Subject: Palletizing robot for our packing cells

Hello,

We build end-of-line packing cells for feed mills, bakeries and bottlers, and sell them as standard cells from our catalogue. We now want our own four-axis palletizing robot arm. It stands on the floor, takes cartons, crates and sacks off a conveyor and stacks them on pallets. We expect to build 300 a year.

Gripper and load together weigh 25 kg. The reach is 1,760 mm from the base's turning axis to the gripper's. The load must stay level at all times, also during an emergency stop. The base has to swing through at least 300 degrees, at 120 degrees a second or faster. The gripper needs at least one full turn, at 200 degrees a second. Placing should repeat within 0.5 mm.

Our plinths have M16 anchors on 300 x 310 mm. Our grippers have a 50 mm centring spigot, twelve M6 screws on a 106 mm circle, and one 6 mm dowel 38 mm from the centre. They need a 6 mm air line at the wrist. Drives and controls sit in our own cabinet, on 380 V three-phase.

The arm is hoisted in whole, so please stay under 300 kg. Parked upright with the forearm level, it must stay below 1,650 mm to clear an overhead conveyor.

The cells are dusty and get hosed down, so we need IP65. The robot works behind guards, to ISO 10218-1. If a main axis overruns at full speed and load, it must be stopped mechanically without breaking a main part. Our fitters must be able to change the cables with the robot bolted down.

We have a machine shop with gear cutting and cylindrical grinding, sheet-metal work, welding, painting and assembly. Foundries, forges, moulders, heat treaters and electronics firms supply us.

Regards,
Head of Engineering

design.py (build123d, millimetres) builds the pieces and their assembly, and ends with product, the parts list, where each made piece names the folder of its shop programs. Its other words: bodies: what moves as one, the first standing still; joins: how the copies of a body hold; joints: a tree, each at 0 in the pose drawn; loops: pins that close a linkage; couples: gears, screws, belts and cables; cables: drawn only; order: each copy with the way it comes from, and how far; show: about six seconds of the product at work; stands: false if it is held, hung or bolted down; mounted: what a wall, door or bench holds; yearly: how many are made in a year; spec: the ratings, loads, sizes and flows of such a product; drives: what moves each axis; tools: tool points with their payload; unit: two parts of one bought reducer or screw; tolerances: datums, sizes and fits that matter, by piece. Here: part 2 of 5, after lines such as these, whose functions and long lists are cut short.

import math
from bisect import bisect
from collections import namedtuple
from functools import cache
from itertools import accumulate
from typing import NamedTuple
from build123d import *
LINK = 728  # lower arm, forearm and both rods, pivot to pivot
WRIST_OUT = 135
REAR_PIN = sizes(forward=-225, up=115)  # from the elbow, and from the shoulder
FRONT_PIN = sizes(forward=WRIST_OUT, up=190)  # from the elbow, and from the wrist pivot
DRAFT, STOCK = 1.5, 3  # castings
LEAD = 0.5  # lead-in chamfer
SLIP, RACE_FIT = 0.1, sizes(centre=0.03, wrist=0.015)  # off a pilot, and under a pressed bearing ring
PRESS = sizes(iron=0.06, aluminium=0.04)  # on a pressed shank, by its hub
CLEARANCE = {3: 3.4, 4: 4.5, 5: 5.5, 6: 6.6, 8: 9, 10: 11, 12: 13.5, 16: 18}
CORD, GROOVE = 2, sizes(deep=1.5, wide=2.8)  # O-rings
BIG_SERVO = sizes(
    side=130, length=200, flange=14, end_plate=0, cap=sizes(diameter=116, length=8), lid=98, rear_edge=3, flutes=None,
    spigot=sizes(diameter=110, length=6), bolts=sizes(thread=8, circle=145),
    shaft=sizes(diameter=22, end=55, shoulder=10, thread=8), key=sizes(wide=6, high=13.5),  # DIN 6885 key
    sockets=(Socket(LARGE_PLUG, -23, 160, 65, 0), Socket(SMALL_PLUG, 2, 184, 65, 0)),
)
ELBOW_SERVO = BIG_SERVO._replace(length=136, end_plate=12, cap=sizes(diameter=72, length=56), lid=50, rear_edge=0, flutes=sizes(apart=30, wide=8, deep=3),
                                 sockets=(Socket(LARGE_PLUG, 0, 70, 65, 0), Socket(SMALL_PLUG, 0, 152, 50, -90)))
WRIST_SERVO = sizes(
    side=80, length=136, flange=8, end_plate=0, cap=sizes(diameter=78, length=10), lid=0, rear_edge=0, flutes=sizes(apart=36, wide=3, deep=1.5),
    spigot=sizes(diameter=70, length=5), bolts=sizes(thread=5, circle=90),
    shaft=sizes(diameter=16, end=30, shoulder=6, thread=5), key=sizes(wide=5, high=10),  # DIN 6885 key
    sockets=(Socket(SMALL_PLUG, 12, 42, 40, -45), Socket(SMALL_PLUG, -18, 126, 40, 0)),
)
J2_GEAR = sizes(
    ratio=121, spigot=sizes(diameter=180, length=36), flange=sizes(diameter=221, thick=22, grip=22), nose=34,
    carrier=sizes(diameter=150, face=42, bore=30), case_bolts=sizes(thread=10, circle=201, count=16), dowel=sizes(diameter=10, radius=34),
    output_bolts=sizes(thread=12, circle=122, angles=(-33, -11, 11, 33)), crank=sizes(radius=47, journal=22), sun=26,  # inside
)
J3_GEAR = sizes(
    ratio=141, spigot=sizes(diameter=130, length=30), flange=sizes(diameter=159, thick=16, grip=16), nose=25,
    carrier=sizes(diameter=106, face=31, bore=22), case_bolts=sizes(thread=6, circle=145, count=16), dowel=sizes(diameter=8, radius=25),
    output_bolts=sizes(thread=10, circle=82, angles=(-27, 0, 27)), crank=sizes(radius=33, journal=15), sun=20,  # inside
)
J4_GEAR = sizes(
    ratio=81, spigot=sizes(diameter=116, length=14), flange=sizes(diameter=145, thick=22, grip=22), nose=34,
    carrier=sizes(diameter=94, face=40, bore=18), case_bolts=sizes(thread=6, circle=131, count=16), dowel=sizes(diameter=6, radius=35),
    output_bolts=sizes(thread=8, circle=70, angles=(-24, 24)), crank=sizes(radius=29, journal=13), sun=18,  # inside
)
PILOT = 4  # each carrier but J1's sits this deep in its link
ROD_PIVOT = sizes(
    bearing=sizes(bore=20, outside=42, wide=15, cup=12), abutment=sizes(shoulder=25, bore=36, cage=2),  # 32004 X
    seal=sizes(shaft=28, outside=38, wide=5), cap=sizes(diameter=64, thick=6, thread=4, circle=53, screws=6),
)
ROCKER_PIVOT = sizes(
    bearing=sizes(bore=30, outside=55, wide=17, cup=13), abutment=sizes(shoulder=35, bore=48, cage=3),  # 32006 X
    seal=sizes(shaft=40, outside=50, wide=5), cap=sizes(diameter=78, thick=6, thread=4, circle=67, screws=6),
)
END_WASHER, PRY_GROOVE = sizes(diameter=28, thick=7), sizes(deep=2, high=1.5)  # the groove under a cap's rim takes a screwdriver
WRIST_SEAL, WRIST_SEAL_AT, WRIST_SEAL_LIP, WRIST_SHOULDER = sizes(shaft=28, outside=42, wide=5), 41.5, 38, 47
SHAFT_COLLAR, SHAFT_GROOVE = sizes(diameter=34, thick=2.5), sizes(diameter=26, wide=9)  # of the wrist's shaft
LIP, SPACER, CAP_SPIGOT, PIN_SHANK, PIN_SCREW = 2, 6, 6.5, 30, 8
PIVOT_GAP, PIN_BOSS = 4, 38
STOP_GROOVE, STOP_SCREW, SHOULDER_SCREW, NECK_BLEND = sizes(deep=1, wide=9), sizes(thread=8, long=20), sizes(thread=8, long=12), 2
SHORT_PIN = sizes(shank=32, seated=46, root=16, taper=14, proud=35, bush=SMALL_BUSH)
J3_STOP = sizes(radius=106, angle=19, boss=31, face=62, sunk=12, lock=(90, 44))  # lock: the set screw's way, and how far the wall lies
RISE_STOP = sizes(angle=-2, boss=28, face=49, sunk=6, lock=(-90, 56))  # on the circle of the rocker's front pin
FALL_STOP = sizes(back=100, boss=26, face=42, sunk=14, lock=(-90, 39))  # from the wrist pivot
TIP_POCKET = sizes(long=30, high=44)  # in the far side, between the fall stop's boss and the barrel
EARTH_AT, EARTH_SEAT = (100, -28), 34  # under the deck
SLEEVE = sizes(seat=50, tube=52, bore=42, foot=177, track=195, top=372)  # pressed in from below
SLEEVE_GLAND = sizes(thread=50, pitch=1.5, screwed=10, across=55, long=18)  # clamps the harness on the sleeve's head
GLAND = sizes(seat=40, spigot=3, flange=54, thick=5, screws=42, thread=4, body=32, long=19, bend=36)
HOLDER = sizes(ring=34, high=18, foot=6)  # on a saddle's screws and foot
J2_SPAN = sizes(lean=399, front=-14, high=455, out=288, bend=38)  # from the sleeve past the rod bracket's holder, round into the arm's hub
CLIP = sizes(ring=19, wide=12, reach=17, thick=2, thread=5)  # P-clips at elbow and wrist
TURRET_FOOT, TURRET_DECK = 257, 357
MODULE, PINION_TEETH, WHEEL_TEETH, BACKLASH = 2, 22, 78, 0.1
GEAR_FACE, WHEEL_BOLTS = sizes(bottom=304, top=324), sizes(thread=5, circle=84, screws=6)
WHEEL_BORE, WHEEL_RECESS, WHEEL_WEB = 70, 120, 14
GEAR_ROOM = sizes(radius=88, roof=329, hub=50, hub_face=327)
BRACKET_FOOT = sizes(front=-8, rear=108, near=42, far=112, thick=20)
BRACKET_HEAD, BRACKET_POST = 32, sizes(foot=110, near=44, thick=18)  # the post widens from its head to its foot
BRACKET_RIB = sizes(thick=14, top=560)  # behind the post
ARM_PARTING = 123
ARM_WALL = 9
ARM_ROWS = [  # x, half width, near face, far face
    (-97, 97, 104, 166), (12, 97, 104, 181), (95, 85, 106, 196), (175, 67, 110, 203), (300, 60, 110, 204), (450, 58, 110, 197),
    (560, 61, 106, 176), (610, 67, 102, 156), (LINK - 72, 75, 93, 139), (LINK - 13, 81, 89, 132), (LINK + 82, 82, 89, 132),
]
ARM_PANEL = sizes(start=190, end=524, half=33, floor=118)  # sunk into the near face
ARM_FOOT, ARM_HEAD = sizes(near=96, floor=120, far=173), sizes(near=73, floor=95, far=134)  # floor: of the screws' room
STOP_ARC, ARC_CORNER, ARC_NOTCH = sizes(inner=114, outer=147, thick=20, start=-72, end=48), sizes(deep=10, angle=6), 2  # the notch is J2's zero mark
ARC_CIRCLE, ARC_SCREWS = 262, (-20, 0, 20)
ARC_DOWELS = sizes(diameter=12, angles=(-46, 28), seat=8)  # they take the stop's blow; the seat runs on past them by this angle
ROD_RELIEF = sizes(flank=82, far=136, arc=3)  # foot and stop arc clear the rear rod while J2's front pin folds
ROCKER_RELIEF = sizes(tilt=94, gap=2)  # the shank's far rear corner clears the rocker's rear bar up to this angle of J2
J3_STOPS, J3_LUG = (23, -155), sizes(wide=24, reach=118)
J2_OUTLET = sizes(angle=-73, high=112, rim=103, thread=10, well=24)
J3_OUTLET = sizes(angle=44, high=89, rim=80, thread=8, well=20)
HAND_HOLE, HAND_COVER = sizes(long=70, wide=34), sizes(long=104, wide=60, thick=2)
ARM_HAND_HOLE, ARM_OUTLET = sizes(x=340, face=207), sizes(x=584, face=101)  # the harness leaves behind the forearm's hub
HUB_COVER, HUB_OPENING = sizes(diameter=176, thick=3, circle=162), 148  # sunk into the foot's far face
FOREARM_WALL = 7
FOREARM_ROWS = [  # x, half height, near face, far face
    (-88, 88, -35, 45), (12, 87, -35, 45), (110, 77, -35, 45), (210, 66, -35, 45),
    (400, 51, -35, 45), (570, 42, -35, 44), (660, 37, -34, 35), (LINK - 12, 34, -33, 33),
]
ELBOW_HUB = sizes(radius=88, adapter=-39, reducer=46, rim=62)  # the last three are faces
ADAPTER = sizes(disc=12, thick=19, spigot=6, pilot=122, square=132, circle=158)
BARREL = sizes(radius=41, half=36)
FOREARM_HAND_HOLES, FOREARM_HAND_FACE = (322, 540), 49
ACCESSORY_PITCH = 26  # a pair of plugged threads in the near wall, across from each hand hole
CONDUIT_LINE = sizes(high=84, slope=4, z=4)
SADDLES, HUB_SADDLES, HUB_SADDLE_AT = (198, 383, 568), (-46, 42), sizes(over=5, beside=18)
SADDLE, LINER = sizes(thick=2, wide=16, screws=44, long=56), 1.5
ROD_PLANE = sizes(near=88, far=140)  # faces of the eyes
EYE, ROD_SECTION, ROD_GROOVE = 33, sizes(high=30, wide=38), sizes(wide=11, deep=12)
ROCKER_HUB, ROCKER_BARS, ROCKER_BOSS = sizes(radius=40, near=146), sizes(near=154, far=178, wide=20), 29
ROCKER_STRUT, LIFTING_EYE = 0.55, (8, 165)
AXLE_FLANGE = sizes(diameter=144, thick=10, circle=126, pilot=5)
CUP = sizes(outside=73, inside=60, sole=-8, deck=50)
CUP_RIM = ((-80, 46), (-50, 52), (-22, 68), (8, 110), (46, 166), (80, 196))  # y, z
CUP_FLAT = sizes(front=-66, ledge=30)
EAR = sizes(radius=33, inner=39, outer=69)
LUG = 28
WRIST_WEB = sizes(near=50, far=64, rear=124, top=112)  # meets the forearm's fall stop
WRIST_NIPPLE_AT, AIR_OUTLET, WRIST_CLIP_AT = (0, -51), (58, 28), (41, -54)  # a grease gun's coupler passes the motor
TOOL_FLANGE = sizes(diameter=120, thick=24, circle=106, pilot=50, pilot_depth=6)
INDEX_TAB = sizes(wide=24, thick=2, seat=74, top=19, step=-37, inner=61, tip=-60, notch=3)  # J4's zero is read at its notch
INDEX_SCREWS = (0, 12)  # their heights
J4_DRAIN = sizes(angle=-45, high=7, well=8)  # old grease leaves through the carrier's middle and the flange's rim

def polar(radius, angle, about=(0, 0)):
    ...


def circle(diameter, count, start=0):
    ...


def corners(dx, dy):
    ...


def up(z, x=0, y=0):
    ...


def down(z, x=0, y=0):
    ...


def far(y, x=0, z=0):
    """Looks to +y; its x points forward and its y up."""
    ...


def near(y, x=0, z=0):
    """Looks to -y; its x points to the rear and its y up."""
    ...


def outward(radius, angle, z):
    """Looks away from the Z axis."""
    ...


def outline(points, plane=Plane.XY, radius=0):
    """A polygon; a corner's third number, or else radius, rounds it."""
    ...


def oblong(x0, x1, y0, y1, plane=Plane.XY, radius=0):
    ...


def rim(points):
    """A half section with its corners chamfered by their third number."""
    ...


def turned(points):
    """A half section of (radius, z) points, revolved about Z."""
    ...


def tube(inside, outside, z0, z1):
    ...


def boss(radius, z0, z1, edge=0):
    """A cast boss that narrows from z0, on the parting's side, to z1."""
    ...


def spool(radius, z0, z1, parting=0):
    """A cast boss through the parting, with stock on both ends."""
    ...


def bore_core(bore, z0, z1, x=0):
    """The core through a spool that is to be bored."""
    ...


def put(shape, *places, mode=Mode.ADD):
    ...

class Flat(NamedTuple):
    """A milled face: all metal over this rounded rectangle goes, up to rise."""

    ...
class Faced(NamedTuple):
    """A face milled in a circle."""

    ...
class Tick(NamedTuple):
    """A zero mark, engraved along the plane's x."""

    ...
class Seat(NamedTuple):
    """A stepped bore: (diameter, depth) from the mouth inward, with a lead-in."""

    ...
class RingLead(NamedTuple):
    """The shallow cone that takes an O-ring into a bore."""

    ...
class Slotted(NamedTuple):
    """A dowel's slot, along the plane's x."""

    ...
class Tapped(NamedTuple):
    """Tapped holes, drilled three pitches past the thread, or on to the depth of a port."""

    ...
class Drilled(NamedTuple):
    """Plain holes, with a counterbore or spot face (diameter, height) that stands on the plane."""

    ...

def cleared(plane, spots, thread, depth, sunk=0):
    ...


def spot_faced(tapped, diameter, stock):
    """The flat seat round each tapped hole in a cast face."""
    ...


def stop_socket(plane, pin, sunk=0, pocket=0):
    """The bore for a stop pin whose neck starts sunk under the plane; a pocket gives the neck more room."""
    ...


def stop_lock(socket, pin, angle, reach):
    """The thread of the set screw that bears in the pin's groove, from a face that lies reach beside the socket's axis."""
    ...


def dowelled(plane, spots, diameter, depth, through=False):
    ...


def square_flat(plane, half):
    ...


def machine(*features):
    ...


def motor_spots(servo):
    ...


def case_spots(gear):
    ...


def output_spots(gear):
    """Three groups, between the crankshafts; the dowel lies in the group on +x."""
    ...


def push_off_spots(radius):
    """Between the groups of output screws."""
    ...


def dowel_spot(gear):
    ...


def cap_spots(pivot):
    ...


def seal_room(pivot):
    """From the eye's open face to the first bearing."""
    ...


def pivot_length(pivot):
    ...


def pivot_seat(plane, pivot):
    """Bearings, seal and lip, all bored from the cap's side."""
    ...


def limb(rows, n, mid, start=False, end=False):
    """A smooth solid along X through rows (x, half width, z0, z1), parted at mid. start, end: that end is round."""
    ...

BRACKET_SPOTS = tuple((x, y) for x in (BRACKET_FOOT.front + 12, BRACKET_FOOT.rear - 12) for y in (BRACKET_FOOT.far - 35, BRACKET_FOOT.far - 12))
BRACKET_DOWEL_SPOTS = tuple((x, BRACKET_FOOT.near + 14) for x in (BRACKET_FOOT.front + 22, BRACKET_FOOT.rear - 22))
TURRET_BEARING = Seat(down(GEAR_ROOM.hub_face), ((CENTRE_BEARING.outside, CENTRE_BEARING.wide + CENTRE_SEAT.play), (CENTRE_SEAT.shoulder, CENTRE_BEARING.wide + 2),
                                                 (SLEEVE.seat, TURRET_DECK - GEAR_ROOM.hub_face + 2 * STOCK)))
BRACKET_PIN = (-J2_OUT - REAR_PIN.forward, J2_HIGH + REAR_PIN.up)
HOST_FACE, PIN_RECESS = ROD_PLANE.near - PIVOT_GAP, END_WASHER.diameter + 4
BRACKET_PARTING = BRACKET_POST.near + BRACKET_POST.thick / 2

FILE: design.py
HOLDER_SEAT = J2_SPAN.front + HOLDER.high


@cache
def bracket_casting():
    x0, x1, y0, y1, thick = BRACKET_FOOT
    (x, z), radius, top = BRACKET_PIN, BRACKET_HEAD, TURRET_DECK + thick
    split, foot = near(BRACKET_PARTING), BRACKET_POST.foot / 2
    with BuildPart() as part:
        with BuildSketch(split):
            with BuildLine():
                slope = math.degrees(math.atan2(foot - radius, z - top))
                shoulders = [polar(radius, angle, BRACKET_PIN) for angle in (slope, 90, 180 - slope)]
                ThreePointArc(shoulders)
                Polyline(shoulders[-1], (x - foot, top - 6), (x + foot, top - 6), shoulders[0])
            make_face()
        extrude(amount=BRACKET_POST.thick / 2, both=True, taper=DRAFT)
        fillet(part.edges().group_by(Axis.Y)[0] + part.edges().group_by(Axis.Y)[-1], 3)
        put(boss(radius - 2, 0, HOST_FACE + STOCK - BRACKET_PARTING), far(BRACKET_PARTING, x, z).location)
        sole = oblong(x0, x1, TURRET_DECK - STOCK - 1, top + 3, split, 4)
        extrude(sole, BRACKET_PARTING - y0, taper=DRAFT)
        extrude(-sole, y1 - BRACKET_PARTING, taper=DRAFT)
        half = BRACKET_RIB.thick / 2
        loft([oblong(x - wide, x + wide, top - 10, high, near(y), 3) for y, wide, high in ((BRACKET_PARTING, half + 1, BRACKET_RIB.top), (y1 - 4, half - 1, top + 8))])
        pad = oblong(HOLDER_SEAT - STOCK, x, J2_SPAN.high - SADDLE.long / 2 - 1, J2_SPAN.high + SADDLE.long / 2 + 1, split, 2)  # of the hose's holder
        extrude(pad, SADDLE.wide / 2, both=True, taper=DRAFT)
    return part.part


BRACKET_SOLE = Flat(down(TURRET_DECK), (BRACKET_FOOT.front - 1, BRACKET_FOOT.rear + 1), (-BRACKET_FOOT.far - 1, 1 - BRACKET_FOOT.near))
BRACKET_FACE = square_flat(far(HOST_FACE, *BRACKET_PIN), BRACKET_HEAD)
BRACKET_BORE = dowelled(BRACKET_FACE.plane, ((0, 0),), ROD_PIVOT.bearing.bore, HOST_FACE - BRACKET_POST.near + 1, True)
BRACKET_RECESS = Faced(near(HOST_FACE - PIN_SHANK, *BRACKET_PIN), PIN_RECESS / 2, HOST_FACE - PIN_SHANK - BRACKET_POST.near + 1)
BRACKET_BOLTS = Drilled(up(TURRET_DECK + BRACKET_FOOT.thick), BRACKET_SPOTS, CLEARANCE[10], BRACKET_FOOT.thick, (20, 4))
BRACKET_DOWELS = dowelled(down(TURRET_DECK), tuple((x, -y) for x, y in BRACKET_DOWEL_SPOTS), 8, 11)
BRACKET_SEAT = square_flat(Plane((HOLDER_SEAT, BRACKET_PARTING, J2_SPAN.high), (0, 1, 0), (-1, 0, 0)), 31.5)._replace(rise=8)
SADDLE_SPOTS = ((0, -SADDLE.screws / 2), (0, SADDLE.screws / 2))
BRACKET_HOLDER = Tapped(BRACKET_SEAT.plane, SADDLE_SPOTS, 5, 10)


def make_rod_bracket():
    with BuildPart() as part:
        add(bracket_casting())
        machine(BRACKET_SOLE, BRACKET_FACE, BRACKET_BORE, BRACKET_RECESS, BRACKET_BOLTS, BRACKET_DOWELS)
        machine(BRACKET_SEAT, BRACKET_HOLDER)
    return part.part


# ---- Lower arm ----
ARC_SPOTS, ARC_DOWEL_SPOTS = (tuple(polar(ARC_CIRCLE / 2, angle) for angle in angles) for angles in (ARC_SCREWS, ARC_DOWELS.angles))
HAND_SPOTS = corners(HAND_COVER.long - 16, HAND_COVER.wide - 16)
PUSH_OFF = ((0, ARM_FOOT, 60), (LINK, ARM_HEAD, 41))  # threads in pockets behind each carrier, to jack it out
HUB_COVER_SPOTS, GLAND_SPOTS = circle(HUB_COVER.circle, 6, 90), corners(GLAND.screws, GLAND.screws)


def hand_hole(plane):
    return oblong(-HAND_HOLE.long / 2, HAND_HOLE.long / 2, -HAND_HOLE.wide / 2, HAND_HOLE.wide / 2, plane, 14)


def hand_plate(plane=Plane.XY, grow=0):
    return oblong(-HAND_COVER.long / 2 - grow, HAND_COVER.long / 2 + grow, -HAND_COVER.wide / 2 - grow, HAND_COVER.wide / 2 + grow, plane, 8 + grow)


def gland_flange(plane=Plane.XY, grow=0):
    half = GLAND.flange / 2 + grow
    return oblong(-half, half, -half, half, plane, 6 + grow)


def grease_outlet(outlet, x, seat):
    """The well in a carrier's seat, and the drilling into it, which starts clear of the cast rim."""
    well, start = Seat(down(seat, x), ((outlet.well, outlet.high - seat + 3),), lead=0), outlet.rim + STOCK
    return well, Tapped(Plane(Pos(x, 0) * outward(start, outlet.angle, outlet.high).location), ((0, 0),), outlet.thread, 16 + STOCK, start - outlet.well / 2 + 2)


def hand_features(plane):
    return Flat(plane, (-HAND_COVER.long / 2 - 3, HAND_COVER.long / 2 + 3), (-HAND_COVER.wide / 2 - 3, HAND_COVER.wide / 2 + 3),
                4), Tapped(plane, HAND_SPOTS, 4, 9)


def hub_recess(wall=0):
    """Where the shank rises beside the hub's cover."""
    radius, floor = HUB_COVER.diameter / 2 + 4 + wall, ARM_FOOT.far + STOCK - 1.3 * wall
    return turned([(0, floor), (radius, floor, 1 + wall), (radius + 20, floor + 40), (0, floor + 40)])


def rocker_relief(wall=0):
    """Where the rocker's rear bar swings over the shank while J2's front pin folds"""
    tilt, gap = ROCKER_RELIEF
    bar = math.degrees(math.atan2(-REAR_PIN.forward, REAR_PIN.up)) + tilt
    floor = up(ROCKER_BARS.near - gap - wall, LINK).rotated((0, 0, bar))
    with BuildPart(mode=Mode.PRIVATE) as part:
        extrude(oblong(90, math.hypot(*REAR_PIN), -50, ROCKER_BARS.wide / 2 + gap + wall, floor), 50, taper=-2 * DRAFT)
        fillet(part.edges().group_by(Axis.Z)[0], 3 + wall)
    return part.part


@cache
def arm_casting():
    with BuildPart() as part:
        add(limb(ARM_ROWS, (6, 6), ARM_PARTING, True, True))
        start, end, half, floor = ARM_PANEL
        extrude(oblong(start, end, -half, half, down(floor), 12), 14, taper=-45, mode=Mode.SUBTRACT)
        add(boss(ARM_ROWS[0][1] - 2, ARM_PARTING - 4, ARM_FOOT.near - STOCK))
        add(boss(HUB_COVER.diameter / 2 + 1, ARM_PARTING + 4, ARM_FOOT.far + STOCK))
        add([hub_recess(), rocker_relief()], mode=Mode.SUBTRACT)
        first, last = ARC_DOWELS.angles[0] - ARC_DOWELS.seat, ARC_DOWELS.angles[1] + ARC_DOWELS.seat
        with BuildPart(mode=Mode.PRIVATE) as arc_seat:
            reach = STOP_ARC.outer + 1
            ring = [(70, ARM_FOOT.near - STOCK), (reach - 1, ARM_FOOT.near - STOCK), (reach, ARM_PARTING), (reach - 2, ARM_PARTING + 6, 3), (70, ARM_PARTING + 6)]
            add(turned(ring))
            wedge = outline([(0, 0), polar(2 * reach, first), (3 * reach, 0), polar(2 * reach, last)], up(ARM_PARTING))
            extrude(wedge, 32, both=True, taper=DRAFT, mode=Mode.INTERSECT)
        add(arc_seat.part)
        put(boss(J3_OUTLET.rim - 0.5, ARM_PARTING - 4, ARM_HEAD.near - STOCK), (LINK, 0))
        put(boss(AXLE_FLANGE.diameter / 2 + 1, ARM_PARTING + 2, ARM_HEAD.far + STOCK), (LINK, 0))
        # The lugs that the elbow's buffer meets, and the pad of J2's grease outlet.
        lugs = [(LINK, angle, J3_LUG.reach, ARM_HEAD.near + 1) for angle in J3_STOPS] + [(0, J2_OUTLET.angle, J2_OUTLET.rim, ARM_FOOT.near - STOCK)]
        for x, angle, reach, face in lugs:
            for side, high, taper in ((-1, ARM_PARTING - face, DRAFT), (1, 4, 20)):
                plane = Plane((x, 0, ARM_PARTING), (*polar(1, angle), 0), (0, 0, side))
                extrude(oblong(70, reach, -J3_LUG.wide / 2, J3_LUG.wide / 2, plane, 5), high, taper=taper)
        extrude(hand_plate(up(ARM_HAND_HOLE.face - 25, ARM_HAND_HOLE.x), 2), 25 + STOCK, taper=DRAFT)
        extrude(gland_flange(down(ARM_PARTING - 6, ARM_OUTLET.x), 2), ARM_PARTING - 6 - ARM_OUTLET.face + STOCK, taper=DRAFT)
        for x, (face, *_), radius in PUSH_OFF:
            put(boss(10, face - STOCK, face + 11, 2), *[(x + dx, dy) for dx, dy in push_off_spots(radius)], mode=Mode.SUBTRACT)
    return part.part


@cache
def arm_cores():
    """The hollow shank with the foot's screw room, the hand hole and the harness outlet; and the head's screw room"""
    shank = [(x, half - ARM_WALL, z0 + ARM_WALL, z1 - ARM_WALL - 1) for x, half, z0, z1 in ARM_ROWS[3:8]]
    start, end, half, floor = ARM_PANEL
    with BuildPart() as part:
        add(limb([(40, 46, ARM_FOOT.floor + 6, 172), (110, 58, 122, 183), *shank, (632, 58, 109, 139)], (4, 4), ARM_PARTING + 8))
        add([hub_recess(ARM_WALL), rocker_relief(ARM_WALL)], mode=Mode.SUBTRACT)
        extrude(oblong(start - 4, end + 4, -half - 4, half + 4, down(floor + ARM_WALL - 1), 16), 14, taper=-45, mode=Mode.SUBTRACT)  # the wall follows the panel
        put(boss(8, ARM_FOOT.far, ARM_FOOT.far - 18, 3), *HUB_COVER_SPOTS, mode=Mode.SUBTRACT)  # metal under the cover's threads
        add(boss(J2_GEAR.carrier.diameter / 2 - STOCK, ARM_FOOT.far + STOCK, ARM_FOOT.floor + 2, 2))
        extrude(hand_hole(down(ARM_HAND_HOLE.face + STOCK, ARM_HAND_HOLE.x)), 30, taper=DRAFT)
        extrude(gland_flange(up(ARM_OUTLET.face, ARM_OUTLET.x), 2), 16, taper=DRAFT, mode=Mode.SUBTRACT)  # metal under the gland's threads
        put(boss(GLAND.seat / 2 - STOCK, ARM_OUTLET.face - STOCK, ARM_PARTING + 4), (ARM_OUTLET.x, 0))
    return part.part, Pos(LINK, 0) * boss(J3_GEAR.carrier.diameter / 2 - 2.8, ARM_HEAD.far + STOCK, ARM_HEAD.floor + 2, 2)


ARM_FOOT_NEAR = Flat(down(ARM_FOOT.near), (-100, STOP_ARC.outer + 4), (-100, 122), 4)
ARM_HEAD_NEAR = Flat(down(ARM_HEAD.near, LINK), (-85, 85), (-85, 85), 4)
ARM_FOOT_FAR, ARM_HEAD_FAR = Faced(up(ARM_FOOT.far), HUB_COVER.diameter / 2 + 3), Faced(up(ARM_HEAD.far, LINK), AXLE_FLANGE.diameter / 2 + 3, 12)
ARM_OUTLET_FACE = Flat(down(ARM_OUTLET.face, ARM_OUTLET.x), (-GLAND.flange / 2 - 3, GLAND.flange / 2 + 3), (-GLAND.flange, GLAND.flange), STOCK + 1)
ARM_OUTLET_BORE = Seat(ARM_OUTLET_FACE.plane, ((GLAND.seat, 21),))
ARM_GLAND = Tapped(ARM_OUTLET_FACE.plane, GLAND_SPOTS, GLAND.thread, 9)
ARM_RELIEF = Flat(down(ROD_RELIEF.far), (-90, STOP_ARC.outer), (-130, -ROD_RELIEF.flank), ROD_RELIEF.far - ARM_FOOT.near + STOCK)
ARM_WELLS, ARM_DRAINS = zip(grease_outlet(J2_OUTLET, 0, ARM_FOOT.near + PILOT), grease_outlet(J3_OUTLET, LINK, ARM_HEAD.near + PILOT))
ARM_J2_SEAT = Seat(ARM_FOOT_NEAR.plane, ((J2_GEAR.carrier.diameter, PILOT),))
ARM_J3_SEAT = Seat(ARM_HEAD_NEAR.plane, ((J3_GEAR.carrier.diameter, PILOT),))
ARM_AXLE_SEAT = Seat(ARM_HEAD_FAR.plane, ((J3_GEAR.carrier.diameter, AXLE_FLANGE.pilot + 1),))
ARM_J2_BOLTS = cleared(up(ARM_FOOT.floor), output_spots(J2_GEAR), J2_GEAR.output_bolts.thread, ARM_FOOT.floor - ARM_FOOT.near - PILOT, 6)
ARM_J3_BOLTS = cleared(up(ARM_HEAD.floor, LINK), output_spots(J3_GEAR), J3_GEAR.output_bolts.thread, ARM_HEAD.floor - ARM_HEAD.near - PILOT, 6)
ARM_J2_DOWEL = Slotted(down(ARM_FOOT.near + PILOT), dowel_spot(J2_GEAR), J2_GEAR.dowel.diameter, 12)
ARM_J3_DOWEL = Slotted(down(ARM_HEAD.near + PILOT, LINK), dowel_spot(J3_GEAR), J3_GEAR.dowel.diameter, 11)
ARM_ARC = Tapped(ARM_FOOT_NEAR.plane, ARC_SPOTS, 8, 18)
ARM_ARC_DOWELS = dowelled(ARM_FOOT_NEAR.plane, tuple((x, -y) for x, y in ARC_DOWEL_SPOTS), ARC_DOWELS.diameter, ARC_DOWELS.diameter)
ARM_TICK = Tick(ARM_HEAD_NEAR.plane.rotated((0, 0, 90)), (70, 86))  # J3's zero mark, across the gap from the forearm's
ARM_COVER = Tapped(ARM_FOOT_FAR.plane, HUB_COVER_SPOTS, 5, 10)
ARM_AXLE = Tapped(ARM_HEAD_FAR.plane, circle(AXLE_FLANGE.circle, 6, 30), 8, 17)
ARM_PUSH_OFF = [Tapped(down(face + 11, x), push_off_spots(radius), 8, floor - face - 5) for x, (face, floor, _), radius in PUSH_OFF]
ARM_HAND = hand_features(up(ARM_HAND_HOLE.face, ARM_HAND_HOLE.x))
ARM_EARTH = Tapped(up(ARM_FOOT.floor), ((-28, 0),), 5, 10)
ARM_EARTH_SEAT = spot_faced(ARM_EARTH, EARTH_SEAT, 3)


def make_lower_arm():
    with BuildPart() as part:
        add(arm_casting())
        add(arm_cores(), mode=Mode.SUBTRACT)
        machine(ARM_FOOT_NEAR, ARM_HEAD_NEAR, ARM_FOOT_FAR, ARM_HEAD_FAR, ARM_OUTLET_FACE, *ARM_HAND)
        machine(ARM_J2_SEAT, ARM_J3_SEAT, ARM_AXLE_SEAT, ARM_OUTLET_BORE)
        machine(ARM_J2_BOLTS, ARM_J3_BOLTS, ARM_J2_DOWEL, ARM_J3_DOWEL, ARM_ARC, ARM_COVER, ARM_AXLE, *ARM_PUSH_OFF, ARM_EARTH_SEAT, ARM_EARTH)
        machine(ARM_ARC_DOWELS, ARM_TICK, ARM_GLAND, ARM_RELIEF, *ARM_WELLS, *ARM_DRAINS)
    return part.part


# ---- Forearm ----
CONDUIT_BED = Plane((0, CONDUIT_LINE.high, CONDUIT_LINE.z), (*polar(1, -CONDUIT_LINE.slope), 0), (*polar(1, 90 - CONDUIT_LINE.slope), 0))
SADDLE_PLANES = [Plane(CONDUIT_BED.location * Pos(x, 0)) for x in SADDLES] + [Plane(CONDUIT_BED.location * Pos(x, -HUB_SADDLE_AT.beside, HUB_SADDLE_AT.over))
        for x in HUB_SADDLES]
ELBOW_STOPS = ((J3_STOP, polar(J3_STOP.radius, J3_STOP.angle)), (FALL_STOP, (LINK - FALL_STOP.back, 0)),
               (RISE_STOP, polar(math.hypot(*FRONT_PIN), RISE_STOP.angle)))


@cache
def forearm_casting():
    radius, adapter, _, far_rim = ELBOW_HUB
    with BuildPart() as part:
        add(limb([(-60, 58, *FOREARM_ROWS[0][2:]), *FOREARM_ROWS[1:]], (7, 7), 0))
        add(spool(radius, adapter, far_rim))
        put(spool(BARREL.radius, -BARREL.half, BARREL.half), (LINK, 0))
        for stop, spot in ELBOW_STOPS:
            put(boss(stop.boss, 20, stop.face + STOCK), spot)
        start = LINK - FALL_STOP.back + FALL_STOP.boss
        with BuildPart(mode=Mode.SUBTRACT) as pocket:
            extrude(oblong(start + 2, start + TIP_POCKET.long - 2, 2 - TIP_POCKET.high / 2, TIP_POCKET.high / 2 - 2, radius=6), FALL_STOP.face + STOCK, taper=-2 * DRAFT)
            fillet(pocket.edges().group_by(Axis.Z)[0], 4)
        for x in FOREARM_HAND_HOLES:
            extrude(hand_plate(up(FOREARM_HAND_FACE - 19, x), 2), 19 + STOCK, taper=DRAFT)
        for plane in SADDLE_PLANES:
            pad = oblong(-SADDLE.wide / 2 - 3, SADDLE.wide / 2 + 3, -18, STOCK + 1, Plane((*tuple(plane.origin)[:2], 0), plane.x_dir, (0, 0, 1)), 2.5)
            extrude(pad, plane.origin.Z + SADDLE.long / 2 + 1, taper=DRAFT)
            extrude(-pad, SADDLE.long / 2 + 1 - plane.origin.Z, taper=DRAFT)
    return part.part


@cache
def forearm_cores():
    """The hollow beam with its hand holes, the reducer's room and the barrel's bore"""
    with BuildPart() as beam:
        rows = ((50, 83, *FOREARM_ROWS[2][2:]), *FOREARM_ROWS[2:-1])
        add(limb([(x, half - FOREARM_WALL, z0 + FOREARM_WALL, z1 - FOREARM_WALL) for x, half, z0, z1 in rows], (7, 7), 0))
        Cylinder(ELBOW_HUB.radius, 4 * ELBOW_HUB.rim, mode=Mode.SUBTRACT)
        for stop, (x, y) in ELBOW_STOPS[::2]:  # metal round the stop pins' sockets, tied into the set screws' walls
            floor, wall = stop.face - stop.sunk - SHORT_PIN.seated - 8, math.copysign(stop.boss, stop.lock[0])
            tie = oblong(x - stop.boss, x + stop.boss, y - wall, y + 3 * wall, up(floor), stop.boss - 2)
            extrude(tie, stop.face - floor, taper=-DRAFT, mode=Mode.SUBTRACT)
        tip = LINK - FALL_STOP.back - SHORT_PIN.shank / 2 - FOREARM_WALL  # the hollow ends at the fall stop's socket
        extrude(oblong(tip, LINK, -BARREL.radius, BARREL.radius), BARREL.radius, both=True, mode=Mode.SUBTRACT)
        for plane in SADDLE_PLANES[:len(SADDLES)]:  # metal under the saddles' threads
            extrude(oblong(-9, 9, -40, 40, plane, 4), -17, mode=Mode.SUBTRACT)
        for x in FOREARM_HAND_HOLES:
            extrude(hand_plate(up(FOREARM_HAND_FACE - 14, x)), 14, mode=Mode.SUBTRACT)
            extrude(hand_hole(down(FOREARM_HAND_FACE + STOCK, x)), 24, taper=DRAFT)
    return beam.part, boss(ADAPTER.pilot / 2 - STOCK - 1, ELBOW_HUB.rim + STOCK, ELBOW_HUB.adapter - STOCK), bore_core(WRIST_SEAL.shaft,
            -BARREL.half, BARREL.half, LINK)


FOREARM_NEAR, FOREARM_FAR = Faced(down(ELBOW_HUB.adapter), ELBOW_HUB.radius + 2), Faced(up(ELBOW_HUB.rim), J3_STOP.radius + J3_STOP.boss + 2)
FOREARM_TIP_NEAR, FOREARM_TIP_FAR = square_flat(down(-BARREL.half, LINK), BARREL.radius + 1), square_flat(up(BARREL.half, LINK), BARREL.radius + 1)
FOREARM_RECESS = ELBOW_HUB.rim - ELBOW_HUB.reducer
FOREARM_SEAT = Seat(FOREARM_FAR.plane, ((J3_GEAR.flange.diameter + 1, FOREARM_RECESS), (J3_GEAR.spigot.diameter, FOREARM_RECESS + J3_GEAR.spigot.length + 1)))
FOREARM_LEAD = RingLead(up(ELBOW_HUB.reducer), J3_GEAR.spigot.diameter)
FOREARM_PILOT = Seat(FOREARM_NEAR.plane, ((ADAPTER.pilot, ELBOW_HUB.reducer - ELBOW_HUB.adapter - J3_GEAR.spigot.length),))
FOREARM_PIVOT = Seat(FOREARM_TIP_FAR.plane, ((WRIST_SEAL.shaft, 2 * BARREL.half + LEAD),))
FOREARM_CASE = Tapped(up(ELBOW_HUB.reducer), case_spots(J3_GEAR), J3_GEAR.case_bolts.thread, 21)
FOREARM_ADAPTER = Tapped(FOREARM_NEAR.plane, circle(ADAPTER.circle, 8, 22.5), 6, 16)
FOREARM_BOSSES = [square_flat(up(stop.face, *spot).rotated((0, 0, 90)), stop.boss + 1) for stop, spot in ELBOW_STOPS[1:]]
FOREARM_STOPS = [stop_socket(up(stop.face, *spot), SHORT_PIN, stop.sunk) for stop, spot in ELBOW_STOPS]
FOREARM_LOCKS = [stop_lock(socket, SHORT_PIN, *stop.lock) for socket, (stop, _) in zip(FOREARM_STOPS, ELBOW_STOPS)]
FOREARM_TICK = Tick(FOREARM_FAR.plane, (-ELBOW_HUB.radius - 2, 2 - J3_GEAR.flange.diameter / 2))
FOREARM_HANDS = [feature for x in FOREARM_HAND_HOLES for feature in hand_features(up(FOREARM_HAND_FACE, x))]
FOREARM_PADS = [Flat(plane, (-SADDLE.wide / 2 - 4, SADDLE.wide / 2 + 4), (-SADDLE.long / 2 - 3, SADDLE.long / 2 + 3), 6) for plane in SADDLE_PLANES]
FOREARM_SADDLES = [Tapped(plane, SADDLE_SPOTS, 5, 10) for plane in SADDLE_PLANES]
FOREARM_PORTS = [Tapped(Plane((0, way * ELBOW_HUB.radius, -20), (1, 0, 0), (0, way, 0)), ((0, 0),), 6, 10, 32) for way in (-1, 1)]
ACCESSORY_SPOTS = tuple((x + way * ACCESSORY_PITCH / 2, 0) for x in FOREARM_HAND_HOLES for way in (-1, 1))
FOREARM_ACCESSORY = Tapped(down(FOREARM_ROWS[0][2]), ACCESSORY_SPOTS, 6, FOREARM_WALL + 3)
FOREARM_LOCK = Tapped(Plane((LINK, -BARREL.radius, 0), (1, 0, 0), (0, -1, 0)), ((0, 0),), 8, BARREL.radius - 11, BARREL.radius - 7)


def make_forearm():
    with BuildPart() as part:
        add(forearm_casting())
        add(forearm_cores(), mode=Mode.SUBTRACT)
        machine(FOREARM_NEAR, FOREARM_FAR, FOREARM_TIP_NEAR, FOREARM_TIP_FAR, *FOREARM_PADS, *FOREARM_HANDS, *FOREARM_BOSSES)
        machine(FOREARM_SEAT, FOREARM_LEAD, FOREARM_PILOT, FOREARM_PIVOT, *FOREARM_STOPS)
        machine(FOREARM_CASE, FOREARM_ADAPTER, *FOREARM_LOCKS, *FOREARM_SADDLES, *FOREARM_PORTS, FOREARM_ACCESSORY, FOREARM_LOCK, FOREARM_TICK)
    return part.part


# ---- Rocker ----
ROCKER_PARTING = (ROCKER_BARS.near + ROCKER_BARS.far) / 2
ROCKER_FACE, ROCKER_BACK = ROD_PLANE.far + PIVOT_GAP, ROCKER_HUB.near + pivot_length(ROCKER_PIVOT)

@cache
def rocker_casting():
    z0, z1, wide = ROCKER_BARS
    strut = tuple(Vector(REAR_PIN) + (Vector(FRONT_PIN) - Vector(REAR_PIN)) * ROCKER_STRUT)[:2]
    with BuildPart() as part:
        with BuildSketch(up(ROCKER_PARTING)):
            add(outline([(0, 0), FRONT_PIN, REAR_PIN]))
            offset(amount=wide / 2)
            for pin in (REAR_PIN, FRONT_PIN):
                with BuildSketch(mode=Mode.SUBTRACT) as window:
                    add(outline([(0, 0), pin, strut]))
                    offset(amount=-wide / 2, kind=Kind.INTERSECTION)
                    fillet(window.vertices(), 8)
        extrude(amount=(z1 - z0) / 2, both=True, taper=2 * DRAFT)
        fillet(part.edges().group_by(Axis.Z)[0] + part.edges().group_by(Axis.Z)[-1], 3)
        add(spool(ROCKER_HUB.radius, ROCKER_HUB.near, ROCKER_BACK, ROCKER_PARTING))
        put(spool(ROCKER_BOSS, ROCKER_FACE, ROCKER_FACE + PIN_BOSS, ROCKER_PARTING), REAR_PIN, FRONT_PIN)
        put(turned([(0, z0 - 1), (17, z0 - 1, 3), (18, ROCKER_PARTING), (17, z1 + 12, 3), (0, z1 + 12)]), LIFTING_EYE)
    return part.part


ROCKER_FLATS = [square_flat(plane(z, *at), radius + 2) for plane, z, at, radius in (
    (down, ROCKER_HUB.near, (0, 0), ROCKER_HUB.radius), (down, ROCKER_FACE, REAR_PIN, ROCKER_BOSS), (down, ROCKER_FACE, FRONT_PIN, ROCKER_BOSS),
    (up, ROCKER_BACK, (0, 0), ROCKER_HUB.radius), (up, ROCKER_FACE + PIN_BOSS, REAR_PIN, ROCKER_BOSS), (up, ROCKER_FACE + PIN_BOSS, FRONT_PIN, ROCKER_BOSS))]
ROCKER_SEAT = pivot_seat(up(ROCKER_BACK), ROCKER_PIVOT)
ROCKER_RECESSES = [Faced(up(ROCKER_FACE + PIN_SHANK, *pin), PIN_RECESS / 2, PIN_BOSS - PIN_SHANK + 1) for pin in (REAR_PIN, FRONT_PIN)]
ROCKER_PINS = dowelled(down(ROCKER_FACE), tuple((x, -y) for x, y in (REAR_PIN, FRONT_PIN)), ROD_PIVOT.bearing.bore, PIN_BOSS + STOCK, True)
ROCKER_CAP = Tapped(up(ROCKER_BACK), cap_spots(ROCKER_PIVOT), ROCKER_PIVOT.cap.thread, 9)
ROCKER_LIFT = Tapped(up(ROCKER_BARS.far + 12), (LIFTING_EYE,), 8, ROCKER_BARS.far - ROCKER_BARS.near + 16)  # for an eye bolt
ROCKER_HOLDS = Tapped(up(ROCKER_BARS.far), tuple((x / 2, y / 2) for x, y in (REAR_PIN, FRONT_PIN)), 6,
                     ROCKER_BARS.far - ROCKER_BARS.near + 2)  # to screw it down for machining


def rocker_core():
    return bore_core(ROCKER_PIVOT.seal.shaft + 2, ROCKER_HUB.near, ROCKER_BACK)


def make_rocker():
    with BuildPart() as part:
        add(rocker_casting())
        add(rocker_core(), mode=Mode.SUBTRACT)
        machine(*ROCKER_FLATS, ROCKER_SEAT, *ROCKER_RECESSES, ROCKER_PINS, ROCKER_CAP, ROCKER_LIFT, ROCKER_HOLDS)
    return part.part


# ---- Rods: eyes at x = 0 and LINK, with their caps on opposite sides ----
EYE_HALF = pivot_length(ROD_PIVOT) / 2


@cache
def rod_casting():
    high, wide = ROD_SECTION
    with BuildPart() as part:
        with BuildSketch() as plan:
            with Locations((LINK / 2, 0)):
                Rectangle(LINK, high)
            with Locations((0, 0), (LINK, 0)):
                Circle(EYE - 2)
            fillet(plan.vertices().filter_by(lambda v: abs(abs(v.Y) - high / 2) < 0.1), 40)
        extrude(amount=wide / 2, both=True, taper=DRAFT)
        fillet(part.edges().group_by(Axis.Z)[0] + part.edges().group_by(Axis.Z)[-1], 3)
        put(spool(EYE, -EYE_HALF, EYE_HALF), (0, 0), (LINK, 0))
        with BuildPart(mode=Mode.PRIVATE) as groove:
            extrude(oblong(EYE + 18, LINK / 2 - 11, -ROD_GROOVE.wide / 2, ROD_GROOVE.wide / 2, up(wide / 2 - ROD_GROOVE.deep), 4),
                    ROD_GROOVE.deep + 1, taper=-6)
            fillet(groove.edges().group_by(Axis.Z)[0], 2.5)
        put(groove.part, *[Pos(LINK * end, 0) * Rot(180 * flip, 0, 180 * end) for end in (0, 1) for flip in (0, 1)], mode=Mode.SUBTRACT)
    return part.part


ROD_CAP_PLANES = (up(EYE_HALF), down(-EYE_HALF, LINK))
ROD_FLATS = [Faced(plane, EYE + 2) for plane in (*ROD_CAP_PLANES, down(-EYE_HALF), up(EYE_HALF, LINK))]
ROD_SEATS = [pivot_seat(plane, ROD_PIVOT) for plane in ROD_CAP_PLANES]
ROD_LIFT = Tapped(up(ROD_SECTION.wide / 2), ((LINK / 2, 0),), 8, ROD_SECTION.wide + 3)  # for an eye bolt
ROD_HOLDS = Drilled(up(ROD_SECTION.wide / 2 - ROD_GROOVE.deep), ((2 * EYE, 0), (LINK - 2 * EYE, 0)), 5.5,
                    ROD_SECTION.wide - 2 * ROD_GROOVE.deep)  # to screw it down for machining
ROD_CAPS = [Tapped(plane, cap_spots(ROD_PIVOT), ROD_PIVOT.cap.thread, 9) for plane in ROD_CAP_PLANES]


def rod_cores():
    return [bore_core(ROD_PIVOT.seal.shaft + 2, -EYE_HALF, EYE_HALF, x) for x in (0, LINK)]


def make_rod():
    with BuildPart() as part:
        add(rod_casting())
        add(rod_cores(), mode=Mode.SUBTRACT)
        machine(*ROD_FLATS, *ROD_SEATS, *ROD_CAPS, ROD_LIFT, ROD_HOLDS)
    return part.part


# ---- Wrist housing: parted at the pivot's height ----
@cache
def wrist_casting():
    outside, inside, sole, deck = CUP
    radius, inner, outer = EAR
    high, top = FRONT_PIN.up, FRONT_PIN.up + LUG
    with BuildPart() as part:
        add(turned([(0, sole - STOCK), (outside + 0.7, sole - STOCK), (outside + 1, 0), (outside - 2.6, top),
                    (inside + 1, top), (inside - 2, deck + 2, 3), (0, deck + 2)]))
        with BuildSketch(Plane.YZ):
            with BuildLine():
                Spline(CUP_RIM)
                Polyline(CUP_RIM[-1], (CUP_RIM[-1][0], top + 1), (CUP_RIM[0][0], top + 1), CUP_RIM[0])
            make_face()
        extrude(amount=outside + 2, both=True, mode=Mode.SUBTRACT)
        # The front is flat above a ledge, and the wall falls to the deck behind the motor.
        front, ledge = CUP_FLAT
        extrude(outline([(-outside - 3, ledge - 1), (front, ledge, 4), (front + 3, top + 1), (-outside - 3, top + 1)], Plane.XZ),
                outside + 2, both=True, mode=Mode.SUBTRACT)
        extrude(outline([(26, top + 1), (34, deck + 50, 40), (50, deck + 2, 12), (outside + 2, deck - 2), (outside + 2, top + 1)], Plane.XZ),
                outside + 2, both=True, mode=Mode.SUBTRACT)
        with BuildPart(mode=Mode.PRIVATE) as fork:
            plan = [(10, inner), (WRIST_OUT + radius + 8, inner), (WRIST_OUT + radius + 8, outer + STOCK), (WRIST_OUT - radius - 2, outer + STOCK),
                    (WRIST_OUT - radius - 16, outer - 4), (10, outer - 4)]
            extrude(outline(plan, radius=6), deck, both=True, taper=DRAFT)
            mirror(about=Plane.XZ)
            with BuildSketch(Plane.XZ):
                add(outline([(10, sole + 1), (outside + 6, sole + 1, 20), (WRIST_OUT - 20, -radius * 0.78), (WRIST_OUT, 0),
                             (WRIST_OUT - 6, radius - 1), (outside + 8, radius + 1, 60), (10, deck - 4)]))
                with Locations((WRIST_OUT, 0)):
                    Circle(radius)
            extrude(amount=outer + 2 * STOCK, both=True, mode=Mode.INTERSECT)
        add(fork.part)
        pad = oblong(-INDEX_TAB.wide / 2 - 1, INDEX_TAB.wide / 2 + 1, -INDEX_TAB.seat - 2, -inside, radius=3)  # under the index tab
        extrude(pad, INDEX_TAB.top + 1, taper=DRAFT)
        extrude(-pad, STOCK - sole, taper=DRAFT)
        with BuildPart() as web:
            extrude(oblong(20, WRIST_WEB.rear, WRIST_WEB.near, WRIST_WEB.far, up(radius - 8), 4), WRIST_WEB.top - radius + 8, taper=1)
            fillet(web.edges().group_by(Axis.Z)[-1], 2)
        # The rod's lug: a post inside the wall, and a boss outside it.
        post = HOST_FACE - PIN_SHANK - 2
        with BuildPart():
            extrude(oblong(-LUG - 3, LUG + 3, post - 2.5, outside - 8, up(deck)), top - deck, taper=1)
            with BuildSketch(Plane.XZ):
                add(oblong(-LUG - 4, LUG + 4, deck, high))
                with Locations((0, high)):
                    Circle(LUG + 0.5)
            extrude(amount=outside, both=True, mode=Mode.INTERSECT)
        put(boss(LUG - 1, post + 6, HOST_FACE + STOCK), far(0, 0, high).location)
        rib = [(post + 6, deck - 20), (outside - 7, deck - 20), (HOST_FACE - 1, high - 70), (HOST_FACE - 1, high), (post + 6, high)]
        extrude(outline(rib, Plane.YZ), LUG - 3, both=True)  # under the boss
    return part.part


def wrist_core():
    """The grease room of J4, and the motor's hole"""
    room, hole, sole, roof = J4_GEAR.spigot.diameter / 2 - 7, WRIST_SERVO.spigot.diameter / 2 - STOCK, CUP.sole - STOCK, CUP.sole + J4_GEAR.spigot.length + 22
    return turned([(0, sole), (room, sole), (room - 1, roof, 4), (hole, roof), (hole, CUP.deck + 2), (0, CUP.deck + 2)])


WRIST_SOLE = Faced(down(CUP.sole), CUP.outside + 5)
WRIST_DECK = Flat(up(CUP.deck), (-49, 49), (-49, 49), 4, 34)
WRIST_SEAT = Seat(WRIST_SOLE.plane, ((J4_GEAR.spigot.diameter, J4_GEAR.spigot.length + 1), (J4_GEAR.spigot.diameter - 8, J4_GEAR.spigot.length + 18)))
WRIST_PILOT = Seat(WRIST_DECK.plane, ((WRIST_SERVO.spigot.diameter, CUP.deck - CUP.sole - WRIST_SEAT.steps[1][1] - 2),))
WRIST_CASE = Tapped(WRIST_SOLE.plane, case_spots(J4_GEAR), J4_GEAR.case_bolts.thread, 20)
WRIST_MOTOR = Tapped(WRIST_DECK.plane, motor_spots(WRIST_SERVO), WRIST_SERVO.bolts.thread, 14)
WRIST_PORT, WRIST_AIR = Tapped(WRIST_DECK.plane, (WRIST_NIPPLE_AT,), 6, 10, 30), Tapped(WRIST_DECK.plane, (AIR_OUTLET,), 6, 10)
WRIST_SPOTS = [spot_faced(thread, 13, 8) for thread in (WRIST_PORT, WRIST_AIR)]
WRIST_CLIP = Tapped(WRIST_DECK.plane, (WRIST_CLIP_AT,), CLIP.thread, 13)
WRIST_CLIP_SEAT = Flat(up(CUP.deck, *WRIST_CLIP_AT), (-8, 50), (-8, 8), 10, 7.9)
WRIST_INDEX_SEAT = Flat(near(-INDEX_TAB.seat), (-INDEX_TAB.wide / 2 - 2, INDEX_TAB.wide / 2 + 2), (CUP.sole - STOCK, INDEX_TAB.top + 2), STOCK)
WRIST_INDEX = Tapped(WRIST_INDEX_SEAT.plane, tuple((0, z) for z in INDEX_SCREWS), 4, 9)
EAR_PLANES = (far(EAR.outer, WRIST_OUT), near(-EAR.outer, WRIST_OUT))
WRIST_EARS = [Flat(plane, (-EAR.radius - 15, EAR.radius + 15), (-EAR.radius - 15, EAR.radius + 15), 4, 10) for plane in EAR_PLANES]
WRIST_BORES = [Seat(plane, ((ROD_PIVOT.bearing.outside, EAR.outer - WRIST_SEAL_AT), (WRIST_SEAL_LIP, EAR.outer - EAR.inner + 2))) for plane in EAR_PLANES]
WRIST_CAPS = [Tapped(plane, cap_spots(ROD_PIVOT), ROD_PIVOT.cap.thread, 9) for plane in EAR_PLANES]
WRIST_LUG = square_flat(far(HOST_FACE, 0, FRONT_PIN.up), LUG + 1)
WRIST_PIN = dowelled(WRIST_LUG.plane, ((0, 0),), ROD_PIVOT.bearing.bore, PIN_SHANK + 3, True)
WRIST_SPOT = Faced(near(HOST_FACE - PIN_SHANK, 0, FRONT_PIN.up), PIN_RECESS / 2)


def make_wrist_housing():
    with BuildPart() as part:
        add(wrist_casting())
        add(wrist_core(), mode=Mode.SUBTRACT)
        machine(WRIST_SOLE, WRIST_DECK, *WRIST_EARS, WRIST_LUG, WRIST_SEAT, WRIST_PILOT, *WRIST_BORES)
        machine(WRIST_CASE, WRIST_MOTOR, *WRIST_SPOTS, WRIST_PORT, WRIST_AIR, WRIST_CLIP_SEAT, WRIST_CLIP, *WRIST_CAPS, WRIST_PIN, WRIST_SPOT)
        machine(WRIST_INDEX_SEAT, WRIST_INDEX)
    return part.part


# ---- Turned pieces: half sections of (radius, z), a third number being a chamfer ----
def collar_length(pivot):
    return PIVOT_GAP + seal_room(pivot)


def journal(pivot, start=0):
    """From the end of the seal's track: the shoulder that clears the cage, and the bearings' journal."""
    track, (shoulder, _, cage), bore = pivot.seal.shaft / 2, pivot.abutment, pivot.bearing.bore / 2
    face, end = start + collar_length(pivot), start + journal_end(pivot)
    return [(track, face - cage, LEAD), (shoulder / 2, face - cage), (shoulder / 2, face), (bore, face), (bore, end, LEAD), (0, end)]


def journal_end(pivot):
    """Half a millimetre short of the outer cone's face, so that the end washer clamps the cones."""
    return collar_length(pivot) + 2 * pivot.bearing.wide + SPACER - 0.5


def cap_section(pivot):
    (diameter, thick, *_), outside, room = pivot.cap, pivot.bearing.outside, pivot.abutment.bore / 2
    spigot, land = (outside - SLIP) / 2, diameter / 2 - PRY_GROOVE.deep
    return rim([(0, 1.5), (room, 1.5), (room, -CAP_SPIGOT), (spigot, -CAP_SPIGOT, LEAD), (spigot, 0), (land, 0), (land, PRY_GROOVE.high),
                (diameter / 2, PRY_GROOVE.high), (diameter / 2, thick, 1), (0, thick)])


CAP_RING = -1.5 - GROOVE.wide / 2  # the O-ring's place on a cap's spigot


def cap_holes(pivot):
    return cleared(up(pivot.cap.thick), cap_spots(pivot), pivot.cap.thread, pivot.cap.thick)


def washer_section(diameter):
    thick, hole, sunk = END_WASHER.thick, CLEARANCE[PIN_SCREW] / 2, 1.12 * PIN_SCREW
    return rim([(hole, 0), (diameter / 2, 0), (diameter / 2, thick, LEAD), (sunk, thick), (hole, thick - sunk + hole)])


def spacer_section(pivot):
    bore = pivot.bearing.bore / 2
    return [(bore + 0.05, 0), (bore + 3.5, 0), (bore + 3.5, SPACER), (bore + 0.05, SPACER)]


JOURNAL, COLLAR = ROD_PIVOT.bearing.bore / 2, ROD_PIVOT.seal.shaft / 2
PIN_SECTION = rim([(0, 0.5 - PIN_SHANK), (JOURNAL - 0.01, 0.5 - PIN_SHANK, LEAD), (JOURNAL - 0.01, 0), (COLLAR, 0, LEAD), *journal(ROD_PIVOT)])
PIN_THREADS = [Tapped(plane, ((0, 0),), PIN_SCREW, 16) for plane in (up(journal_end(ROD_PIVOT)), down(0.5 - PIN_SHANK))]
SHAFT_SEAT, SHAFT_TRACK, SHAFT_JOURNAL = COLLAR + PRESS.aluminium / 2, COLLAR - 0.05, JOURNAL + RACE_FIT.wrist / 2
SHAFT_END, SHAFT_HEEL = WRIST_SHOULDER + ROD_PIVOT.bearing.wide - 0.5, -BARREL.half - SHAFT_COLLAR.thick
SHAFT_TIP = [(SHAFT_TRACK, WRIST_SHOULDER, LEAD), (SHAFT_JOURNAL, WRIST_SHOULDER), (SHAFT_JOURNAL, SHAFT_END, LEAD), (0, SHAFT_END)]
SHAFT_SECTION = rim([*((r, -z, *c) for r, z, *c in SHAFT_TIP[::-1]), (SHAFT_TRACK, SHAFT_HEEL), (SHAFT_COLLAR.diameter / 2, SHAFT_HEEL, LEAD),
                     (SHAFT_COLLAR.diameter / 2, -BARREL.half), (SHAFT_SEAT, -BARREL.half), (SHAFT_SEAT, BARREL.half - 1), (SHAFT_TRACK, BARREL.half), *SHAFT_TIP])
AXLE_START = ROCKER_HUB.near - PIVOT_GAP - ARM_HEAD.far
AXLE_PILOT, AXLE_SHOULDER, AXLE_END = (J3_GEAR.carrier.diameter - SLIP) / 2, AXLE_START + collar_length(ROCKER_PIVOT), AXLE_START + journal_end(ROCKER_PIVOT)
AXLE_SECTION = rim([(0, -AXLE_FLANGE.pilot), (AXLE_PILOT, -AXLE_FLANGE.pilot, LEAD), (AXLE_PILOT, 0),
                    (AXLE_FLANGE.diameter / 2, 0), (AXLE_FLANGE.diameter / 2, AXLE_FLANGE.thick, 1),
                    (ROCKER_PIVOT.seal.shaft / 2, AXLE_FLANGE.thick), *journal(ROCKER_PIVOT, AXLE_START)])
AXLE_THREAD = Tapped(up(AXLE_END), ((0, 0),), PIN_SCREW, 16)
AXLE_BOLTS = cleared(up(AXLE_FLANGE.thick), ARM_AXLE.spots, ARM_AXLE.thread, AXLE_FLANGE.thick)
SLEEVE_SHOULDER = GEAR_ROOM.hub_face + TURRET_BEARING.steps[1][1]
SLEEVE_TRACK, SLEEVE_GRIP, SLEEVE_HEAD, SLEEVE_RELIEF = SLEEVE.seat / 2 - 0.05, (SLEEVE.seat + PRESS.iron) / 2, SLEEVE.seat / 2 - 0.3, SLEEVE_SHOULDER + 2
SLEEVE_NECK, SLEEVE_THREAD = SLEEVE_GLAND.thread / 2 - 1.2, SLEEVE.top - SLEEVE_GLAND.screwed - 1
SLEEVE_SECTION = rim([(SLEEVE.bore / 2, SLEEVE.foot, 1), (SLEEVE_TRACK, SLEEVE.foot, 1), (SLEEVE_TRACK, SLEEVE.track), (SLEEVE.tube / 2, SLEEVE.track),
                      (SLEEVE.tube / 2, SLEEVE_SHOULDER), (SLEEVE_HEAD, SLEEVE_SHOULDER), (SLEEVE_HEAD, SLEEVE_RELIEF), (SLEEVE_GRIP, SLEEVE_RELIEF),
                      (SLEEVE_GRIP, TURRET_DECK), (SLEEVE_NECK, TURRET_DECK), (SLEEVE_NECK, SLEEVE_THREAD), (SLEEVE_GLAND.thread / 2, SLEEVE_THREAD),
                      (SLEEVE_GLAND.thread / 2, SLEEVE.top, 1), (SLEEVE.bore / 2, SLEEVE.top, 1)])
TOOL_FACE = TOOL_FLANGE.thick - PILOT
TOOL_SECTION = rim([(0, 0), (J4_GEAR.carrier.diameter / 2, 0), (J4_GEAR.carrier.diameter / 2, -PILOT, LEAD),
                    (TOOL_FLANGE.diameter / 2, -PILOT, LEAD), (TOOL_FLANGE.diameter / 2, TOOL_FACE, 1),
                    (TOOL_FLANGE.pilot / 2, TOOL_FACE, LEAD), (TOOL_FLANGE.pilot / 2, TOOL_FACE - TOOL_FLANGE.pilot_depth),
                    (0, TOOL_FACE - TOOL_FLANGE.pilot_depth)])
TOOL_BOLTS = cleared(up(TOOL_FACE - 9), output_spots(J4_GEAR), J4_GEAR.output_bolts.thread, TOOL_FACE - 9, 9)
TOOL_THREADS = Tapped(up(TOOL_FACE), circle(TOOL_FLANGE.circle, 12), 6, 12)  # gripper face: twelve M6 on a 106 circle
TOOL_DOWEL = dowelled(up(TOOL_FACE), (polar(J4_GEAR.dowel.radius + 3, 60),), 6, 9)  # clocks the gripper
TOOL_CLOCK = Slotted(down(0), dowel_spot(J4_GEAR), J4_GEAR.dowel.diameter, 9)
TOOL_WELL = Drilled(down(0), ((0, 0),), J4_DRAIN.well, J4_DRAIN.high + 3)
TOOL_DRAIN = Tapped(outward(TOOL_FLANGE.diameter / 2, J4_DRAIN.angle, J4_DRAIN.high), ((0, 0),), 6, 10, TOOL_FLANGE.diameter / 2 - 2)
TOOL_TICK = Tick(outward(TOOL_FLANGE.diameter / 2, 90, 0), (-PILOT - 1, TOOL_FACE + 1))  # down the rim, behind the index tab
ADAPTER_PILOT = (ADAPTER.pilot - SLIP) / 2
ADAPTER_SECTION = rim([(ELBOW_SERVO.spigot.diameter / 2, -ADAPTER.thick, LEAD), (ELBOW_HUB.radius, -ADAPTER.thick), (ELBOW_HUB.radius, 0, 1),
                       (ADAPTER_PILOT, 0), (ADAPTER_PILOT, ADAPTER.spigot, LEAD), (ELBOW_SERVO.spigot.diameter / 2, ADAPTER.spigot, LEAD)])
ADAPTER_GROOVE = (ADAPTER.pilot / 2 - GROOVE.deep, 1.2, 1.2 + GROOVE.wide)  # radius, from, to
ADAPTER_FLATS = [Flat(down(-ADAPTER.disc).rotated((0, 0, 90 * k)), (ADAPTER.square / 2, ELBOW_HUB.radius + 22),
                      (-ELBOW_HUB.radius - 2, ELBOW_HUB.radius + 2), ADAPTER.thick - ADAPTER.disc, 10) for k in range(4)]
ADAPTER_BOLTS = cleared(down(-ADAPTER.disc + 6), FOREARM_ADAPTER.spots, FOREARM_ADAPTER.thread, ADAPTER.disc - 6, 6)
ADAPTER_THREADS = Tapped(down(-ADAPTER.thick), motor_spots(ELBOW_SERVO), ELBOW_SERVO.bolts.thread, ADAPTER.thick + 2.5, ADAPTER.thick + 2.6)
PINION_FACE = (TURRET_DECK - GEAR_FACE.top - 2, BIG_SERVO.shaft.end + 1)
PINION_TIP, WHEEL_TIP, WHEEL_WIDTH = MODULE * (PINION_TEETH + 2) / 2, MODULE * (WHEEL_TEETH + 2) / 2, GEAR_FACE.top - GEAR_FACE.bottom
PINION_SECTION = rim([(BIG_SERVO.shaft.diameter / 2, BIG_SERVO.shaft.shoulder, LEAD), (18, BIG_SERVO.shaft.shoulder, LEAD), (18, PINION_FACE[0]),
                      (PINION_TIP, PINION_FACE[0], LEAD), (PINION_TIP, PINION_FACE[1], 1), (BIG_SERVO.shaft.diameter / 2, PINION_FACE[1], LEAD)])
WHEEL_SECTION = rim([(WHEEL_BORE / 2, 0, LEAD), (WHEEL_TIP, 0, LEAD), (WHEEL_TIP, WHEEL_WIDTH, 1), (WHEEL_RECESS / 2, WHEEL_WIDTH, LEAD),
                     (WHEEL_RECESS / 2, WHEEL_WEB), (WHEEL_BORE / 2, WHEEL_WEB)])
WHEEL_HOLES = cleared(up(WHEEL_WEB), circle(*WHEEL_BOLTS[1:]), WHEEL_BOLTS.thread, WHEEL_WEB)


def revolved(section, *features):
    with BuildPart() as part:
        revolve(outline(section, Plane.XZ), Axis.Z)
        machine(*features)
    return part.part


def make_rod_pin():
    return revolved(PIN_SECTION, *PIN_THREADS)


def make_wrist_shaft():
    """Pressed in until its collar meets the forearm's barrel; the set screw bears in the groove."""
    with BuildPart() as part:
        revolve(outline(SHAFT_SECTION, Plane.XZ), Axis.Z)
        add(tube(SHAFT_GROOVE.diameter, SHAFT_COLLAR.diameter, -SHAFT_GROOVE.wide / 2, SHAFT_GROOVE.wide / 2), mode=Mode.SUBTRACT)
    return part.part


def stop_pin_section(pin):
    """The neck's root is rounded by its third number."""
    shank, seated, tip, top = (pin.shank - SLIP) / 2, pin.seated, pin.bush.bore / 2, pin.seated + pin.proud
    return [(0, 0), (shank - 1, 0), (shank, 1), (shank, seated), (pin.root / 2, seated, NECK_BLEND), (tip, seated + pin.taper), (tip, top - 1), (tip - 1, top), (0, top)]


def stop_groove(pin):
    """Its radius, and its two ends."""
    return pin.shank / 2 - STOP_GROOVE.deep, ((pin.seated - STOP_GROOVE.wide) / 2, (pin.seated + STOP_GROOVE.wide) / 2)


def stop_pin(pin):
    radius, ends = stop_groove(pin)
    with BuildPart() as part:
        revolve(outline(stop_pin_section(pin), Plane.XZ), Axis.Z)
        add(tube(2 * radius, pin.shank, *ends), mode=Mode.SUBTRACT)
    return part.part
